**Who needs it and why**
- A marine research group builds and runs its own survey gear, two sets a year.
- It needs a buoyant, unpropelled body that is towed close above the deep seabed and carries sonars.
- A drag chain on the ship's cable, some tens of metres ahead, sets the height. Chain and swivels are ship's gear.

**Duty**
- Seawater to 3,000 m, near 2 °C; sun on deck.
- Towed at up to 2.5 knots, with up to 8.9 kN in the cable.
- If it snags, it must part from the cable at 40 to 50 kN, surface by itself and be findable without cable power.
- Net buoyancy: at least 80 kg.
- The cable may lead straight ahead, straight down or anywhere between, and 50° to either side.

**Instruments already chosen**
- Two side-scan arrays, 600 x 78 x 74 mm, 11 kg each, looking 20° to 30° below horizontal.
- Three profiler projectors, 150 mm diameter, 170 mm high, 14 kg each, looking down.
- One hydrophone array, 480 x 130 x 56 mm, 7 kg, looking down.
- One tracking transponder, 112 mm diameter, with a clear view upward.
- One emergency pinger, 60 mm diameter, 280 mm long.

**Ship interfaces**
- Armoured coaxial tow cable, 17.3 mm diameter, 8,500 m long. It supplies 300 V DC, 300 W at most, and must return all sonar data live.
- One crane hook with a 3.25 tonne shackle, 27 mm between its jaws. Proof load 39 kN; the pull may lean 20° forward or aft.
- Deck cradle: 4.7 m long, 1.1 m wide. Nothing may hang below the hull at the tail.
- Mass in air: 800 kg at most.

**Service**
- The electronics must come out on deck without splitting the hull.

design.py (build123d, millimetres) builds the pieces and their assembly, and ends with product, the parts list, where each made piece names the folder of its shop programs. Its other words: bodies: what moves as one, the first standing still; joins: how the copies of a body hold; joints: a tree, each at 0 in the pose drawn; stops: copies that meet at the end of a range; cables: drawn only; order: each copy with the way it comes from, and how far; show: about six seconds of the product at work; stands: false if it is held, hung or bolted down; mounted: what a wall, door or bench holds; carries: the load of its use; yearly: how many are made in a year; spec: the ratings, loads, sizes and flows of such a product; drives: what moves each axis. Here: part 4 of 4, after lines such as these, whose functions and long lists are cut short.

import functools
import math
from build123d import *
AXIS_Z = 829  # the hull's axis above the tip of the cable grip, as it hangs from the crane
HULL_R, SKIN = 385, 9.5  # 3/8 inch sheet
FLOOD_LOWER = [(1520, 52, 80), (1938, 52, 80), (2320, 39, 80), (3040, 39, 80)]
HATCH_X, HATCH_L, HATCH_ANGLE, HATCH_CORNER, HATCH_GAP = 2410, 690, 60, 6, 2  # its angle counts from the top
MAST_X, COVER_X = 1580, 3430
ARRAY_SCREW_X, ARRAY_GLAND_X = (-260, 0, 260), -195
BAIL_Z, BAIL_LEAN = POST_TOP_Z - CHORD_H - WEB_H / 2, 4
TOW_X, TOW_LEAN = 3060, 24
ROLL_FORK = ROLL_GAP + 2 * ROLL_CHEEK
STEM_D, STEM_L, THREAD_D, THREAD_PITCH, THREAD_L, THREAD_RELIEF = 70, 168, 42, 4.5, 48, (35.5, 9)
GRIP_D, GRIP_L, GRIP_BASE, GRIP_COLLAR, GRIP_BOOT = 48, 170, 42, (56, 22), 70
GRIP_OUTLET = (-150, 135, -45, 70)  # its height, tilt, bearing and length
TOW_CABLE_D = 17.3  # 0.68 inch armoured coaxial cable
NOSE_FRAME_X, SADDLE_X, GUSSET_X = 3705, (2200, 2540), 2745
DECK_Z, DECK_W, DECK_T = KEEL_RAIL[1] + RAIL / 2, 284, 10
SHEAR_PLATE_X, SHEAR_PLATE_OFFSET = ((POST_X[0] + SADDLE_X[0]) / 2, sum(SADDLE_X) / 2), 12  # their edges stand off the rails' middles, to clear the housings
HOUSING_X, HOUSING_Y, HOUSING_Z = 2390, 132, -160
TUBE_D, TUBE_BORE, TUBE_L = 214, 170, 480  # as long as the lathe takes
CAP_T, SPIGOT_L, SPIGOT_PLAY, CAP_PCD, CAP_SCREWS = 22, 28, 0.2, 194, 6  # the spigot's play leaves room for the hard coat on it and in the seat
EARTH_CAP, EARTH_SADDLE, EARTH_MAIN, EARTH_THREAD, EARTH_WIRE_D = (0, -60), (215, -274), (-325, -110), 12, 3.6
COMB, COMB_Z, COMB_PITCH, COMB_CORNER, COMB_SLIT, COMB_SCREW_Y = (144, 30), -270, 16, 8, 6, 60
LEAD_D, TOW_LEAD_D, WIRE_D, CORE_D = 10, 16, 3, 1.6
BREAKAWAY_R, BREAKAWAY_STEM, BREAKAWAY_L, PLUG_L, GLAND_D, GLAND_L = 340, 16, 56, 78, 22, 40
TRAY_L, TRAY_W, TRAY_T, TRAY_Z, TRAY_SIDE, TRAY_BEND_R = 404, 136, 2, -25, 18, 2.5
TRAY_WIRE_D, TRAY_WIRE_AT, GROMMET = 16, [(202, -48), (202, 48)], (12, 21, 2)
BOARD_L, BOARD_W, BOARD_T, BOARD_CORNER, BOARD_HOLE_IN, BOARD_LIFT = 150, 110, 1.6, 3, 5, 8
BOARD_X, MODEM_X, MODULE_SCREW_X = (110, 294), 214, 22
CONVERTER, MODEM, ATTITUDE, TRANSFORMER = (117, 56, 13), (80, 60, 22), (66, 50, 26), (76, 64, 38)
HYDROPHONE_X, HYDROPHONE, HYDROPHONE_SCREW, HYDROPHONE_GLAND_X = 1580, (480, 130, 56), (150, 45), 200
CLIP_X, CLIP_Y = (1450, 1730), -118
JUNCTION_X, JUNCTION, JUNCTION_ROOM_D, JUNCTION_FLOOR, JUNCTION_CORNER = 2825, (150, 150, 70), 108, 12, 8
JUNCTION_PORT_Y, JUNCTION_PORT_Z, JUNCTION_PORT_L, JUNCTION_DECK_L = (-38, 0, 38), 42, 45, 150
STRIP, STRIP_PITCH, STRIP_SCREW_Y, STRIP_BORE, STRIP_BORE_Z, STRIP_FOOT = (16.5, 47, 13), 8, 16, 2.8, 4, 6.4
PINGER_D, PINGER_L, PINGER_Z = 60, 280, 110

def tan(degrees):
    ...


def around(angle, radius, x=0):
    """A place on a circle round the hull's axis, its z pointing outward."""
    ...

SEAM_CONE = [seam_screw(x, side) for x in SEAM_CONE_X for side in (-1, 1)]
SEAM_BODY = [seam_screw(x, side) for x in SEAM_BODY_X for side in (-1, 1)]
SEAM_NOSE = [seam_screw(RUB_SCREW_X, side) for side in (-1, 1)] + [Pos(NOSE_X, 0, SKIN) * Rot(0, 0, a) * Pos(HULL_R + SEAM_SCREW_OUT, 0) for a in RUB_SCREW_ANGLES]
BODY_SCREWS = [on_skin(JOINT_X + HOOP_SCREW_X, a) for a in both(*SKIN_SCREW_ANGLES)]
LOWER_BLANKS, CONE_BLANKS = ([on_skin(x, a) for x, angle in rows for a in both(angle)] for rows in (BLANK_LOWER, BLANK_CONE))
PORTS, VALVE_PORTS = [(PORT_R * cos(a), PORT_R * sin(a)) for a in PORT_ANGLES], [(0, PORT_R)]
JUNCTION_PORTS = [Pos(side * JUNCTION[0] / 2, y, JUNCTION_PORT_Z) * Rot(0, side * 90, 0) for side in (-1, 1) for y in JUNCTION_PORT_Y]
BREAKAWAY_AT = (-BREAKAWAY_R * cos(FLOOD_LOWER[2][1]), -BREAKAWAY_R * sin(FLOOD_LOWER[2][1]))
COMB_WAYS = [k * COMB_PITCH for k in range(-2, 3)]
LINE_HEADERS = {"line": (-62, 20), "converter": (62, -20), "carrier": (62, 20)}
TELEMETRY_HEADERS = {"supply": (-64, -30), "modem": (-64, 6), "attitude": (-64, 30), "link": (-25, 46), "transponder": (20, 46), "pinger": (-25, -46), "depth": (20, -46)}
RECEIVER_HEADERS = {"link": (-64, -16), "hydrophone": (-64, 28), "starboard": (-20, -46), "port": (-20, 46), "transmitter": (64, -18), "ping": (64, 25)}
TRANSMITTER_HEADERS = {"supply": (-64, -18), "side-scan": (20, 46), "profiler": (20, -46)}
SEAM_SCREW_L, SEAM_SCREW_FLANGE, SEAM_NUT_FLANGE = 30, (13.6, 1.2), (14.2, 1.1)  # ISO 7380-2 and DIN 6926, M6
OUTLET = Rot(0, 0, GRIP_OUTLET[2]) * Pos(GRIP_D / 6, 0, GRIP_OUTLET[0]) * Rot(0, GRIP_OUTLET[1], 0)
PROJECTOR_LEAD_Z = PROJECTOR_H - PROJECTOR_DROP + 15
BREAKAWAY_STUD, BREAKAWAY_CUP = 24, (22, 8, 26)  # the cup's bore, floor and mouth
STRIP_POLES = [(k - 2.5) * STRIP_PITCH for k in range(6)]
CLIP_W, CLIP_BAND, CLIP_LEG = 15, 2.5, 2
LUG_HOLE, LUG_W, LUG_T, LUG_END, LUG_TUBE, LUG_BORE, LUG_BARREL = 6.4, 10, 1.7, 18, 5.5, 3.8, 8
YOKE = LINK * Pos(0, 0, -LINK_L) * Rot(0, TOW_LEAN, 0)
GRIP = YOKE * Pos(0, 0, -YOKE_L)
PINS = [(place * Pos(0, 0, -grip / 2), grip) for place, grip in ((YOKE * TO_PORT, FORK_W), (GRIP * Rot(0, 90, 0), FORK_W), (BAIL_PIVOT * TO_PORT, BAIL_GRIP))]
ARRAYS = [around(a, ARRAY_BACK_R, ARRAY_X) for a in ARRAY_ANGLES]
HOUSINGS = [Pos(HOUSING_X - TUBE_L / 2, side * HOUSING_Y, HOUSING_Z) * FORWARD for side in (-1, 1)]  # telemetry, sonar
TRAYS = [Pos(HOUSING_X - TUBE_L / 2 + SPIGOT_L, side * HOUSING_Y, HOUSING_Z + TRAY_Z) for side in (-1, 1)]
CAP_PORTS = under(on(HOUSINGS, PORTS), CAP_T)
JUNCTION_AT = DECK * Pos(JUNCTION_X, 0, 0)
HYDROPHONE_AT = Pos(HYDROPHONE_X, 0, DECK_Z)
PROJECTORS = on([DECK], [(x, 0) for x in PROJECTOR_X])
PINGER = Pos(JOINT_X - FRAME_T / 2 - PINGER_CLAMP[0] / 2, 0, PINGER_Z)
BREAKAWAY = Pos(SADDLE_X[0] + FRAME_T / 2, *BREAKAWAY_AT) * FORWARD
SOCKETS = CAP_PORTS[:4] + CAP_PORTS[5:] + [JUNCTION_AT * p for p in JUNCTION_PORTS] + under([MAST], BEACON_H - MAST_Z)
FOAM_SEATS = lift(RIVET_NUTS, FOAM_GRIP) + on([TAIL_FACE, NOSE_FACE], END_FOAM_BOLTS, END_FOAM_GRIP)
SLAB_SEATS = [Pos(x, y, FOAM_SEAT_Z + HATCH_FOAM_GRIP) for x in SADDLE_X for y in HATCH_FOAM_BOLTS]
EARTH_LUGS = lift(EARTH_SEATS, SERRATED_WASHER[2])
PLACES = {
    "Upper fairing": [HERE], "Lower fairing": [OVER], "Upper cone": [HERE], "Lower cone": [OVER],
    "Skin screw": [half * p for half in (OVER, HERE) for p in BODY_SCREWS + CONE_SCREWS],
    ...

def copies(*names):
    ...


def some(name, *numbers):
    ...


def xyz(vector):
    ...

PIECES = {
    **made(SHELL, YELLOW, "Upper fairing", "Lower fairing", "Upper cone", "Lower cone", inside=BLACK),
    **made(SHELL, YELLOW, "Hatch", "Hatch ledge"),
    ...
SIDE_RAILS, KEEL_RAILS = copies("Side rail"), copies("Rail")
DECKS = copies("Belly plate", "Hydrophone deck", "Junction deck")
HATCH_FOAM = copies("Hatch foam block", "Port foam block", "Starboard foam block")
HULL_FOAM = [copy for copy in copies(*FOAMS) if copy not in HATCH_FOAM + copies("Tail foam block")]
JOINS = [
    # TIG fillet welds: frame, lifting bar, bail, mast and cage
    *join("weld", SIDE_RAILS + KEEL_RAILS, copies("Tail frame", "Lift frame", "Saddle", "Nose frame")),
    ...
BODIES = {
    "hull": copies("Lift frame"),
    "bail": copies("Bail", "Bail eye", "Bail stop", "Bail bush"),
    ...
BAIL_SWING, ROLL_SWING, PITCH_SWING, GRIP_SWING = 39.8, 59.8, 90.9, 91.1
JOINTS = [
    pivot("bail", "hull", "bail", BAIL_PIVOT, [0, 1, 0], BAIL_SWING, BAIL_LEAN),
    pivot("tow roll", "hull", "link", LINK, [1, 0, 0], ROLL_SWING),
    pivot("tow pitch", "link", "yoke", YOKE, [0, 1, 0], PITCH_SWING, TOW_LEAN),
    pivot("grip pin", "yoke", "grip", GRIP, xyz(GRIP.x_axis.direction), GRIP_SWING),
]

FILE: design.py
STOP_PAIRS = [["Bail stop-1", "Chord-1"], ["Cross link-1", "Belly yoke-1"], ["Small yoke-1", "Cross link-1"], ["Cable grip-1", "Small yoke-1"]]



def point(body, position, way):
    return [body, xyz(Vector(position) + Vector(0, 0, AXIS_Z)), xyz(Vector(way).normalized())]


def route(d, finish, *turns):
    """A lead in straight runs, bent at four diameters round each corner."""
    turns = [Vector(turn) for turn in turns]
    ways = [(b - a).normalized() for a, b in zip(turns, turns[1:])]
    through = [point("hull", turns[0], ways[0])]
    for corner, before, after in zip(turns[1:], ways, ways[1:]):
        lead_in = 4 * d * tan(before.get_angle(after) / 2)
        through += [point("hull", corner - before * lead_in, before), point("hull", corner + after * lead_in, after)]
    return {"d": d, "finish": finish, "through": through + [point("hull", turns[-1], ways[-1])]}


def lead(*turns):
    return route(LEAD_D, "black rubber", *turns)


def ahead(place, distance):
    return (place * Pos(0, 0, distance)).position


def from_housing(port, turn_x):
    """A lead leaves its plug and runs aft to station turn_x."""
    tail = ahead(CAP_PORTS[port], PLUG_L)
    return [tail, (turn_x, tail.Y, tail.Z)]


def comb_way(x, way):
    return x, COMB_WAYS[way], COMB_Z


def to_junction(way, port):
    tail = ahead(JUNCTION_AT * JUNCTION_PORTS[port], PLUG_L)
    return [comb_way(SADDLE_X[1] + 30, way), tail - Vector(40, 0, 0), tail]


def to_array(way, array):
    gland = ARRAYS[array] * Pos(ARRAY_GLAND_X, 0, 0)
    end = ahead(gland, -GLAND_L)
    return [comb_way(end.X, way), (end.X, math.copysign(120, end.Y), COMB_Z), ahead(gland, -GLAND_L - 65), end]


def to_projector(port, projector, side):
    tail, gland = ahead(JUNCTION_AT * JUNCTION_PORTS[port], PLUG_L), ahead(PROJECTORS[projector] * Pos(-GLAND_L, 0, 0), PROJECTOR_LEAD_Z)
    past = [(TOW_X, side * 50, gland.Z + 6), (gland.X - 100, side * 50, gland.Z + 6)] if side else []
    return lead(tail, tail + Vector(25, 0, 0), *past, gland - Vector(45 if side else 120, 0, 0), gland)


TURN_X = (2000, 1965, 1930)  # where the leads turn, aft of the housings
CLIP_Z = DECK_Z + DECK_T + CLIP_BAND + LEAD_D / 2
PINGER_GLAND, HYDROPHONE_GLAND = ahead(PINGER, -PINGER_L / 2 - GLAND_L), ahead(HYDROPHONE_AT * Pos(HYDROPHONE_GLAND_X, 0, 0), GLAND_L)
LEADS = [
    lead(ahead(BREAKAWAY, -BREAKAWAY_STUD), (SHEAR_PLATE_X[0], *BREAKAWAY_AT), comb_way(SHEAR_PLATE_X[0], 0), *to_junction(0, 0)),
    lead(*from_housing(0, TURN_X[0]), comb_way(TURN_X[0], 2), *to_junction(2, 1)),
    lead(*from_housing(1, TURN_X[0]), *from_housing(8, TURN_X[0])[::-1]),
    lead(*from_housing(2, 1800), (MAST_X, 0, -135), ahead(SOCKETS[-1], PLUG_L)),
    lead(*from_housing(3, TURN_X[1]), (1810, CLIP_Y, CLIP_Z), (1400, CLIP_Y, CLIP_Z), PINGER_GLAND - Vector(0, 0, 70), PINGER_GLAND),
    lead(*from_housing(5, TURN_X[1]), (HYDROPHONE_GLAND.X, 0, HOUSING_Z), HYDROPHONE_GLAND),
    lead(*from_housing(6, TURN_X[1]), comb_way(TURN_X[1], 4), *to_array(4, 1)),
    lead(*from_housing(7, TURN_X[0]), comb_way(TURN_X[0], 3), *to_junction(3, 2)),
    lead(*from_housing(9, TURN_X[2]), comb_way(TURN_X[2], 1), *to_array(1, 0)),
    to_projector(4, 0, 0), to_projector(3, 1, -1), to_projector(5, 2, 1),
]

# The lead hangs in a bight, which lasts for the whole swing of the tow joint
LEAD_HOLE = around(-FLOOD_LOWER[2][1], HULL_R - SKIN / 2, FLOOD_LOWER[2][0])
TOW_LEAD = {"d": TOW_LEAD_D, "finish": "black rubber", "through": [
    point("hull", ahead(BREAKAWAY, BREAKAWAY_L), (1, 0, 0)), point("hull", (LEAD_HOLE * Pos(14, 0, 0)).position, LEAD_HOLE.z_axis.direction + Vector(1, 0, 0)),
    point("hull", (2510, -305, -345), (1, 0.25, -0.27)), point("hull", (2865, -150, -408), (1, 0.4, -0.35)),
    point("hull", (2970, -145, -510), (0.45, -0.15, -1)), point("grip", (3100, -185, -865), (0.3, 0, -1)), point("grip", (3045, -125, -955), (-0.8, 0.7, 0)),
    point("grip", ahead(GRIP * OUTLET, GRIP_OUTLET[3]), -(GRIP * OUTLET).z_axis.direction)]}
TOW_CABLE = {"d": TOW_CABLE_D, "finish": "zinc steel", "through": [
    point("grip", ahead(GRIP, -GRIP_L - GRIP_BOOT), -GRIP.z_axis.direction), point("grip", (2820, 0, -1040), (-0.36, 0, -1)), point("grip", (2630, 0, -1570), (-0.35, 0, -1))]}

HEADER_Z, WIRE_Z = BOARD_LIFT + BOARD_T + 8, 44  # above the tray's top face


def wire(housing, *turns):
    return route(WIRE_D, "grey plastic", *[TRAYS[housing].position + Vector(turn) for turn in turns])


def header(bay, headers, name, z=WIRE_Z):
    """Up out of a board's header."""
    u, v = headers[name]
    return [(BOARD_X[bay] + u, v, HEADER_Z), (BOARD_X[bay] + u, v, z)]


def port(number):
    y, z = PORTS[number]
    return [(-SPIGOT_L - CAP_T, y, z - TRAY_Z), (14, y, z - TRAY_Z)]


def to_module(station, size, hole, offset):
    """Down through the tray, and into the side of a unit under it; wires that share a hole lie offset."""
    x, y = TRAY_WIRE_AT[hole]
    z, flank = -TRAY_T - min(size[2] - 3, 18), math.copysign(size[1] / 2, y)
    if abs(station - x) < size[0] / 2:
        return [(x + offset, y, WIRE_Z), (x + offset, y, z), (x + offset, flank, z)]
    y, entry = y + offset, station + offset * math.copysign(1, (station - x) * y)
    return [(x, y, WIRE_Z), (x, y, z), (entry, y, z), (entry, flank, z)]


WIRES = [
    wire(0, *port(0), *header(0, LINE_HEADERS, "line")[::-1]),
    wire(0, *header(0, LINE_HEADERS, "converter"), *to_module(BOARD_X[0], CONVERTER, 0, 2)),
    wire(0, *header(1, TELEMETRY_HEADERS, "supply"), *to_module(BOARD_X[0], CONVERTER, 0, -2)),
    wire(0, *header(0, LINE_HEADERS, "carrier"), *to_module(MODEM_X, MODEM, 1, -3.5)),
    wire(0, *header(1, TELEMETRY_HEADERS, "modem"), *to_module(MODEM_X, MODEM, 1, 0)),
    wire(0, *header(1, TELEMETRY_HEADERS, "attitude"), *to_module(BOARD_X[1], ATTITUDE, 1, 3.5)),
    *[wire(0, *port(k), *header(1, TELEMETRY_HEADERS, name, z)[::-1]) for k, name, z in ((1, "link", 56), (2, "transponder", 62), (3, "pinger", 56), (4, "depth", 64))],
    *[wire(1, *port(k), *header(0, RECEIVER_HEADERS, name)[::-1]) for k, name in ((0, "hydrophone"), (1, "port"), (3, "link"), (4, "starboard"))],
    wire(1, *header(0, RECEIVER_HEADERS, "transmitter"), *header(1, TRANSMITTER_HEADERS, "supply")[::-1]),
    wire(1, *header(1, TRANSMITTER_HEADERS, "side-scan"), *to_module(BOARD_X[1], TRANSFORMER, 1, 2)),
    wire(1, *header(0, RECEIVER_HEADERS, "ping"), *to_module(BOARD_X[1], TRANSFORMER, 1, -2)),
    wire(1, *header(1, TRANSMITTER_HEADERS, "profiler"), *to_module(BOARD_X[0], TRANSFORMER, 0, -2)),
    wire(1, *port(2), *to_module(BOARD_X[0], TRANSFORMER, 0, 2)),
]


def core(side, port_y, pole, entry):
    """A core from a port of the junction box to the strip; it passes over the strip if its entry lies on the far side."""
    y, z = STRIP_POLES[pole], JUNCTION_FLOOR + STRIP_BORE_Z
    port_y += CORE_D / 2 * (1 if pole % 2 else -1)
    turns = [(side * JUNCTION[0] / 2, port_y, JUNCTION_PORT_Z), (side * 30, port_y, JUNCTION_PORT_Z),
             *([(entry * 22, y, JUNCTION_PORT_Z)] if entry != side else []), (entry * 22, y, z), (entry * STRIP[0] / 8, y, z)]
    return route(CORE_D, "grey plastic", *[JUNCTION_AT.position + Vector(turn) for turn in turns])


# The first two poles join the tow lead to the line lead; the last two share the profiler's lead among the three projectors.
CORES = [core(side, JUNCTION_PORT_Y[k], pole + more, entry) for more in (0, 1)
         for side, k, pole, entry in ((-1, 0, 0, -1), (-1, 1, 0, 1), (-1, 2, 4, -1), (1, 0, 4, 1), (1, 1, 4, 1), (1, 2, 4, 1))]


def in_barrel(lug, out=0):
    return (lug * Pos(LUG_END - LUG_BARREL + 2 + out, 0, LUG_TUBE / 2)).position


def earth_wire(start, turns, lug):
    return route(EARTH_WIRE_D, "green plastic", start, *turns, in_barrel(lug, 40), in_barrel(lug))


def cap_earth(cap_lug, lug):
    start, level = in_barrel(cap_lug), in_barrel(lug, 40)
    return earth_wire(start, [(start.X, start.Y, level.Z), (start.X, level.Y, level.Z)], lug)


# The tow lead's third core brings the armour's earth past the tow joint, to the saddle
EARTH_TAIL = BREAKAWAY * Pos(-(LEAD_D + EARTH_WIRE_D) / 2, 0, 0)
EARTH_WIRES = [*[cap_earth(EARTH_LUGS[k], EARTH_LUGS[k + 2]) for k in (0, 1)],
               earth_wire(ahead(EARTH_TAIL, -BREAKAWAY_STUD), [ahead(EARTH_TAIL, -BREAKAWAY_STUD - 35)], EARTH_LUGS[4])]


# ---------------------------------------------------------------- order of assembly

UP, DOWN, FORE, BACK, PORT, STARBOARD = [0, 0, 1], [0, 0, -1], [1, 0, 0], [-1, 0, 0], [0, 1, 0], [0, -1, 0]


def put(names, way, travel):
    return [{"put": names, "from": way, "travel": travel}]


def in_turn(names, way, travel):
    return [step for name in names for step in put([name], way, travel)]


def axial(name, travel, numbers=None, sense=1):
    """Copies come in along their own axes, those of one direction together."""
    steps = {}
    for k in numbers or range(1, len(PLACES[name]) + 1):
        steps.setdefault(tuple(xyz(PLACES[name][k - 1].z_axis.direction * sense)), []).append(f"{name}-{k}")
    return [step for way, names in steps.items() for step in put(names, list(way), travel)]


def group(name, first, steps, way, travel):
    return [{"group": name, "steps": [{"put": first}, *steps]}, *put(["@" + name], way, travel)]


def steered(name, first, steps, *path):
    """A group that is lowered between the braces, and moved across to its seat."""
    return [{"group": name, "steps": [{"put": first}, *steps]}, {"put": ["@" + name], "path": list(path)}]


def span(first, count):
    return range(first, first + count)


def fastened(washer, screw, travel, numbers=None):
    return axial(washer, travel, numbers) + axial(screw, travel, numbers)


def earthed(numbers):
    return [step for name in ("Earth washer", "Earth lug", "Earth screw") for step in axial(name, 20, numbers)]


def blanked(numbers):
    return axial("Blanking screw", 25, numbers) + fastened("Blanking washer", "Blanking nut", 15, numbers)


def housing(k, boards, modules):
    """Sockets, tray and boards are built on the connector cap, and wired and tested in the open; then they slide into the tube."""
    aft, fore = k, k + 2
    tray = group(f"tray {k}", [f"Card tray-{k}"], [
        *axial("Standoff", 15, span(8 * k - 7, 8), -1), *axial("Grommet", 10, span(2 * k - 1, 2)), *put(modules, DOWN, 30),
        *axial("Module screw", 15, [*span(4 * k - 3, 4), *([9, 10] if k == 1 else [])]),
        *put([f"Tray disc-{k}"], FORE, 20), *axial("Tray screw", 12, span(2 * k + 3, 2))], FORE, 20)
    sockets = axial("Bulkhead socket", 30, span(1, 4) if k == 1 else span(5, 5)) + (axial("Depth sensor", 20) if k == 1 else [])
    chassis = group(f"chassis {k}", [f"Connector cap-{k}"], [
        *axial("Housing key", 20, [k]), *earthed([k]), *sockets, {"put": some("O-ring", 2 * aft - 1, 2 * aft), "in_place": "opened"},
        *tray, *axial("Tray screw", 12, span(2 * k - 1, 2)), *put(boards, UP, 30), *axial("Board screw", 12, span(8 * k - 7, 8))], BACK, TUBE_L)
    blind = group(f"blind cap {k}", [f"Blind cap-{k}"], [*axial("Relief valve", 20, [k]), {"put": some("O-ring", 2 * fore - 1, 2 * fore), "in_place": "opened"}], FORE, 40)
    screws = axial("Cap screw", 40, [*span(6 * aft - 5, 6), *span(6 * fore - 5, 6)])
    liners = [{"put": some("Housing liner", 2 * k - 1, 2 * k), "in_place": "wound"}]
    steps = [*chassis, *blind, *screws, *axial("Housing eye", 15, [aft, fore]), *liners]
    return steered(f"housing {k}", [f"Pressure tube-{k}"], steps, [0, 0, 230], [0, -HOUSINGS[k - 1].position.Y, 0], [0, 0, 450])


def pinned(pin, k):
    return [*axial(pin, PINS[k - 1][1] + 30, sense=-1), *axial("Pin washer", 25, [k]), *axial("Split pin", 50, [k])]


def cone(name, fins, way, more=()):
    """A half cone takes its brackets first, as their nuts lie inside."""
    feet = [k for fin in fins for k in span(4 * fin - 3, 4)]
    seats = [step for fin in fins for kind in ("Aft bracket", "Fore bracket") for step in axial(kind, 40, span(2 * fin - 1, 2))]
    return group(name.lower(), [name + "-1"], [*seats, *axial("Foot bolt", 40, feet), *fastened("Foot washer", "Foot nut", 20, feet), *more], way, 420)


def rub_strip(k, way):
    return group(f"rub strip {k}", [f"Rub strip-{k}"], axial("Rub sleeve", 15, span(1 + (k - 1) * len(SEAM_NOSE), len(SEAM_NOSE))), way, 30)


FRAME_STEPS = [
    {"put": ["Lift frame-1"]}, *put(SIDE_RAILS + KEEL_RAILS, FORE, 620), *in_turn(copies("Saddle"), FORE, 1540), *put(copies("Array gusset"), FORE, 1000),
    *put(["Lift frame-2"], FORE, 740), *put(["Nose frame-1"], FORE, 30), *put(["Tail frame-1"], BACK, 30), *put(["Hoop-1"], BACK, 60),
    *group("keel", ["Keel-1"], put(["Tow sleeve-1"], DOWN, 120), DOWN, 120), *put(DECKS, UP, 60), *put(copies("Lift block"), UP, 90),
    *put(copies("Aft brace", "Fore brace"), UP, 70), *axial("Shear plate", 90), *axial("Array backing", 90),
    *axial("Rivet nut", 25), {"put": copies("Hoop cushion", "Nose cushion"), "in_place": "wound"}]
# The junction box is closed, filled, bled and proved on the bench; the leads are laid through the saddles before the combs go on
JUNCTION_STEPS = [
    *axial("Terminal strip", 70), *axial("Strip screw", 70), *axial("Bulkhead socket", 30, span(10, 6)), *axial("Lid ring", 20), *axial("Junction lid", 20),
    *fastened("Junction washer", "Junction screw", 30), *axial("Compensator", 20), {"put": copies("Junction oil"), "in_place": "poured"}, *fastened("Plug seal", "Oil plug", 15)]
OUTFIT_STEPS = [
    *axial("Anode", 30), *axial("Anode screw", 40), *in_turn(copies("Trim weight"), BACK, 50), *axial("Trim washer", 20), *axial("Trim screw", 145),
    *group("pinger", ["Pinger-1"], in_turn(copies("Pinger clamp"), UP, PINGER_L), BACK, 90), *axial("Pinger washer", 20), *axial("Pinger screw", 95),
    *put(["Hydrophone-1"], DOWN, 100), *axial("Hydrophone screw", 30), *put(["Baffle-1"], UP, 50), *put(copies("Cable clip"), UP, 30), *axial("Clip screw", 15),
    *put(copies("Projector"), UP, 100), *axial("Projector screw", 30),
    *axial("Breakaway socket", 30), *axial("Breakaway nut", 20), *axial("Breakaway plug", 25), *earthed(span(3, 3)),
    *group("lower fairing", ["Lower fairing-1"], blanked(span(1, len(LOWER_BLANKS))), DOWN, 420), *axial("Skin screw", 25, span(1, len(BODY_SCREWS))),
    *axial("Side-scan array", 130), *axial("Array screw", 30),
    *group("belly yoke", ["Belly yoke-1"], [*axial("Tow dowel", 20), *axial("Tow washer", STEM_L + 10)], DOWN, STEM_L + 10), *fastened("Nut washer", "Tow nut", 300),
    *steered("junction box", ["Junction box-1"], JUNCTION_STEPS, [0, 0, 320], [HATCH_X - JUNCTION_X, 0, 0], [0, 0, 400]), *fastened("Box washer", "Box screw", 90),
    *put(copies("Cable comb"), UP, 40), *fastened("Comb washer", "Comb screw", 30),
    *housing(1, copies("Line board", "Telemetry board"), copies("Converter", "Coax modem", "Attitude sensor")),
    *housing(2, copies("Receiver board", "Transmitter board"), copies("Matching transformer")),
    *put(copies("Housing clamp"), UP, 130), *axial("Clamp washer", 20), *axial("Clamp screw", 80), *axial("Cable plug", 20, span(1, 15)),
    *in_turn(HULL_FOAM, UP, 480), *put(["Tail foam block-1"], BACK, 120), *fastened("Foam washer", "Foam screw", 200, span(1, len(FOAM_SEATS)))]
# On the cone, a nut comes in from the side before it goes onto its screw
CONE_NUTS = some("Seam nut", *span(len(SEAM_BODY) + 1, len(SEAM_CONE)))
SEAM_NUT_STEPS = [*put([nut for nut in copies("Seam nut") if nut not in CONE_NUTS], DOWN, 20),
                  *[{"put": CONE_NUTS[k::2], "path": [[0, 0, 2 * SKIN - SEAM_SCREW_L - 1], [0, side * 30, 0]]} for k, side in enumerate((-1, 1))]]
SKIN_STEPS = [
    *group("upper fairing", ["Upper fairing-1"], [*axial("Cover insert", 15), *group("ledge", ["Hatch ledge-1"], axial("Hatch insert", 15), DOWN, 420)], UP, 520),
    *cone("Lower cone", (2, 3), DOWN), *cone("Upper cone", (1,), UP, blanked(span(len(LOWER_BLANKS) + 1, len(CONE_BLANKS)))),
    *axial("Skin screw", 25, range(len(BODY_SCREWS) + 1, len(PLACES["Skin screw"]) + 1)), *axial("Seam screw", 35),
    *rub_strip(1, UP), *rub_strip(2, DOWN), *axial("Rub washer", 15), *axial("Rub screw", 65), *SEAM_NUT_STEPS,
    *axial("Fin", 200), *axial("Fin bolt", 45), *axial("Fin nut", 20),
    *put(HATCH_FOAM, UP, 440), *axial("Foam washer", 400, span(len(FOAM_SEATS) + 1, len(SLAB_SEATS))), *axial("Slab screw", 420),
    *group("hatch", ["Hatch-1"], [*axial("Eye bolt", 25), *fastened("Eye washer", "Eye nut", 20)], UP, 40),
    *axial("Hatch screw", 20), *axial("Cover pad", 30), *axial("Deck cover", 30),
    *group("mast", ["Mast base-1"], axial("Mast rod", 30), UP, 30), *axial("Cover washer", 15), *axial("Cover screw", 20),
    *group("beacon", ["Mast plate-1"], [
        *put(["Transponder-1"], DOWN, 130), *axial("Bulkhead socket", 30, [16]), *axial("Cable plug", 20, [16]),
        *group("cage", ["Cage foot-1"], [*put(copies("Cage rib"), UP, 20), *put(["Cage crown-1"], UP, 20), *put(["Cage ring-1"], UP, 80), *axial("Cage eye", 15)], UP, 120),
        *axial("Transponder screw", 45)], UP, 180), *axial("Mast washer", 15), *axial("Mast screw", 40)]
RIGGING_STEPS = [
    *group("lifting bar", ["Web-1"], [*put(["Bail boss-1"], PORT, 65), *put(["Chord-1"], UP, 30), *put(["Post-1"], BACK, 30), *put(["Post-2"], FORE, 30), *axial("Post cap", 20)], UP, 60),
    *axial("Lift washer", 20), *axial("Lift bolt", 250),
    *group("bail", ["Bail-1"], [*put(["Bail stop-1"], FORE, 30), *put(copies("Bail eye"), DOWN, 30), *axial("Bail bush", 30, sense=-1)], UP, 120), *pinned("Bail pin", 3),
    *group("cross link", ["Cross link-1"], [*axial("Roll bush", 30, sense=-1), *axial("Pivot bush", 45, [1])], DOWN, 80),
    *axial("Roll pin", ROLL_FORK + 30, sense=-1), *axial("Roll washer", 25), *axial("Roll split pin", 70),
    *group("small yoke", ["Small yoke-1"], axial("Pivot bush", 45, [2]), xyz(-YOKE.z_axis.direction), 60), *pinned("Pivot pin", 1),
    *axial("Cable grip", 60, sense=-1), *pinned("Shear pin", 2)]

product = {
    "name": "Deep-tow survey body",
    "yearly": 2,
    "pieces": PIECES,
    "bodies": BODIES,
    "joins": JOINS,
    # No axis is driven. The swivel, saddle and drag chain, clamped to the cable tens of metres ahead, are left out as ship's gear
    "joints": JOINTS,
    "drives": [],
    "stops": [{"joint": joint["name"], "at": end, "between": pair} for joint, pair in zip(JOINTS, STOP_PAIRS) for end in joint["range"]],
    # 300 V DC, 1 A: deck unit, tow cable, tow lead, breakaway plug, junction box, line lead, line board (fuse, choke, carrier coupling), converter.
    # 48 V, 4 A: converter, telemetry board; from there the modem, transponder, depth sensor and attitude sensor, the pinger's power-loss input, and by the link the sonar housing.
    # 3.3 V, 0.1 A: the two controllers; 5 V, 0.3 A: the receiver's amplifiers; 12 V, 0.1 A: the transmitter's gate drivers.
    # Data: two side-scan envelopes at 10 kS/s and the hydrophone at 40 kS/s, 12 bits each, make 900 kbit/s with their framing. They go from the receiver
    # by the link (RS-485, 2 Mbit/s) to the telemetry board, which adds depth and attitude, and on to the modem, whose 1.5 Mbit/s ride on the supply.
    # Each RS-485 and RS-422 pair has a TVS array at its header. The carrier's plug fits neither header for 300 V.
    # Side-scan arrays, 400 W pings: transmitter, matching transformer, the receiver's diode switch, one lead each; their echoes return to the receiver.
    # Projectors, 1 kW pings: transmitter, matching transformer, profiler lead, junction box, one lead each. Hydrophone: one lead to the receiver.
    # The stop button is on the deck unit and takes the 300 V off the cable; bleed resistors empty the capacitors, and the pinger starts.
    # Earth: each connector cap by its wire to the saddle; from there by a third wire, the breakaway plug and the tow lead to the armour, which the deck unit monitors.
    "cables": [TOW_CABLE, TOW_LEAD, *LEADS, *WIRES, *CORES, *EARTH_WIRES],
    "order": FRAME_STEPS + OUTFIT_STEPS + SKIN_STEPS + RIGGING_STEPS,
    "show": [{"move": {"bail": -BAIL_SWING - BAIL_LEAN}, "seconds": 0.8}, {"move": {"tow pitch": -70}, "seconds": 1.5},
             {"move": {"tow roll": 35, "grip pin": 20}, "seconds": 0.8}, {"move": {"tow roll": -35, "grip pin": -20}, "seconds": 1.2},
             {"move": {"tow roll": 0, "tow pitch": 0, "grip pin": 0}, "seconds": 1.3}, {"move": {"bail": 0}, "seconds": 0.6}],
    "stands": False,  # it hangs from the crane, and lies in the ship's cradle on deck
    "mounted": ["Bail-1"],
    "carries": [{"on": ["Cable grip-1"], "newtons": 8900, "way": xyz(-GRIP.z_axis.direction)},  # a fifth of the shear pin's release
                {"on": ["Lower fairing-1"], "newtons": 9000}],  # the water that comes up with the hull
    "spec": {"grams": 716000, "size": [4200, None, None], "volts": 300, "watts": 300},
}
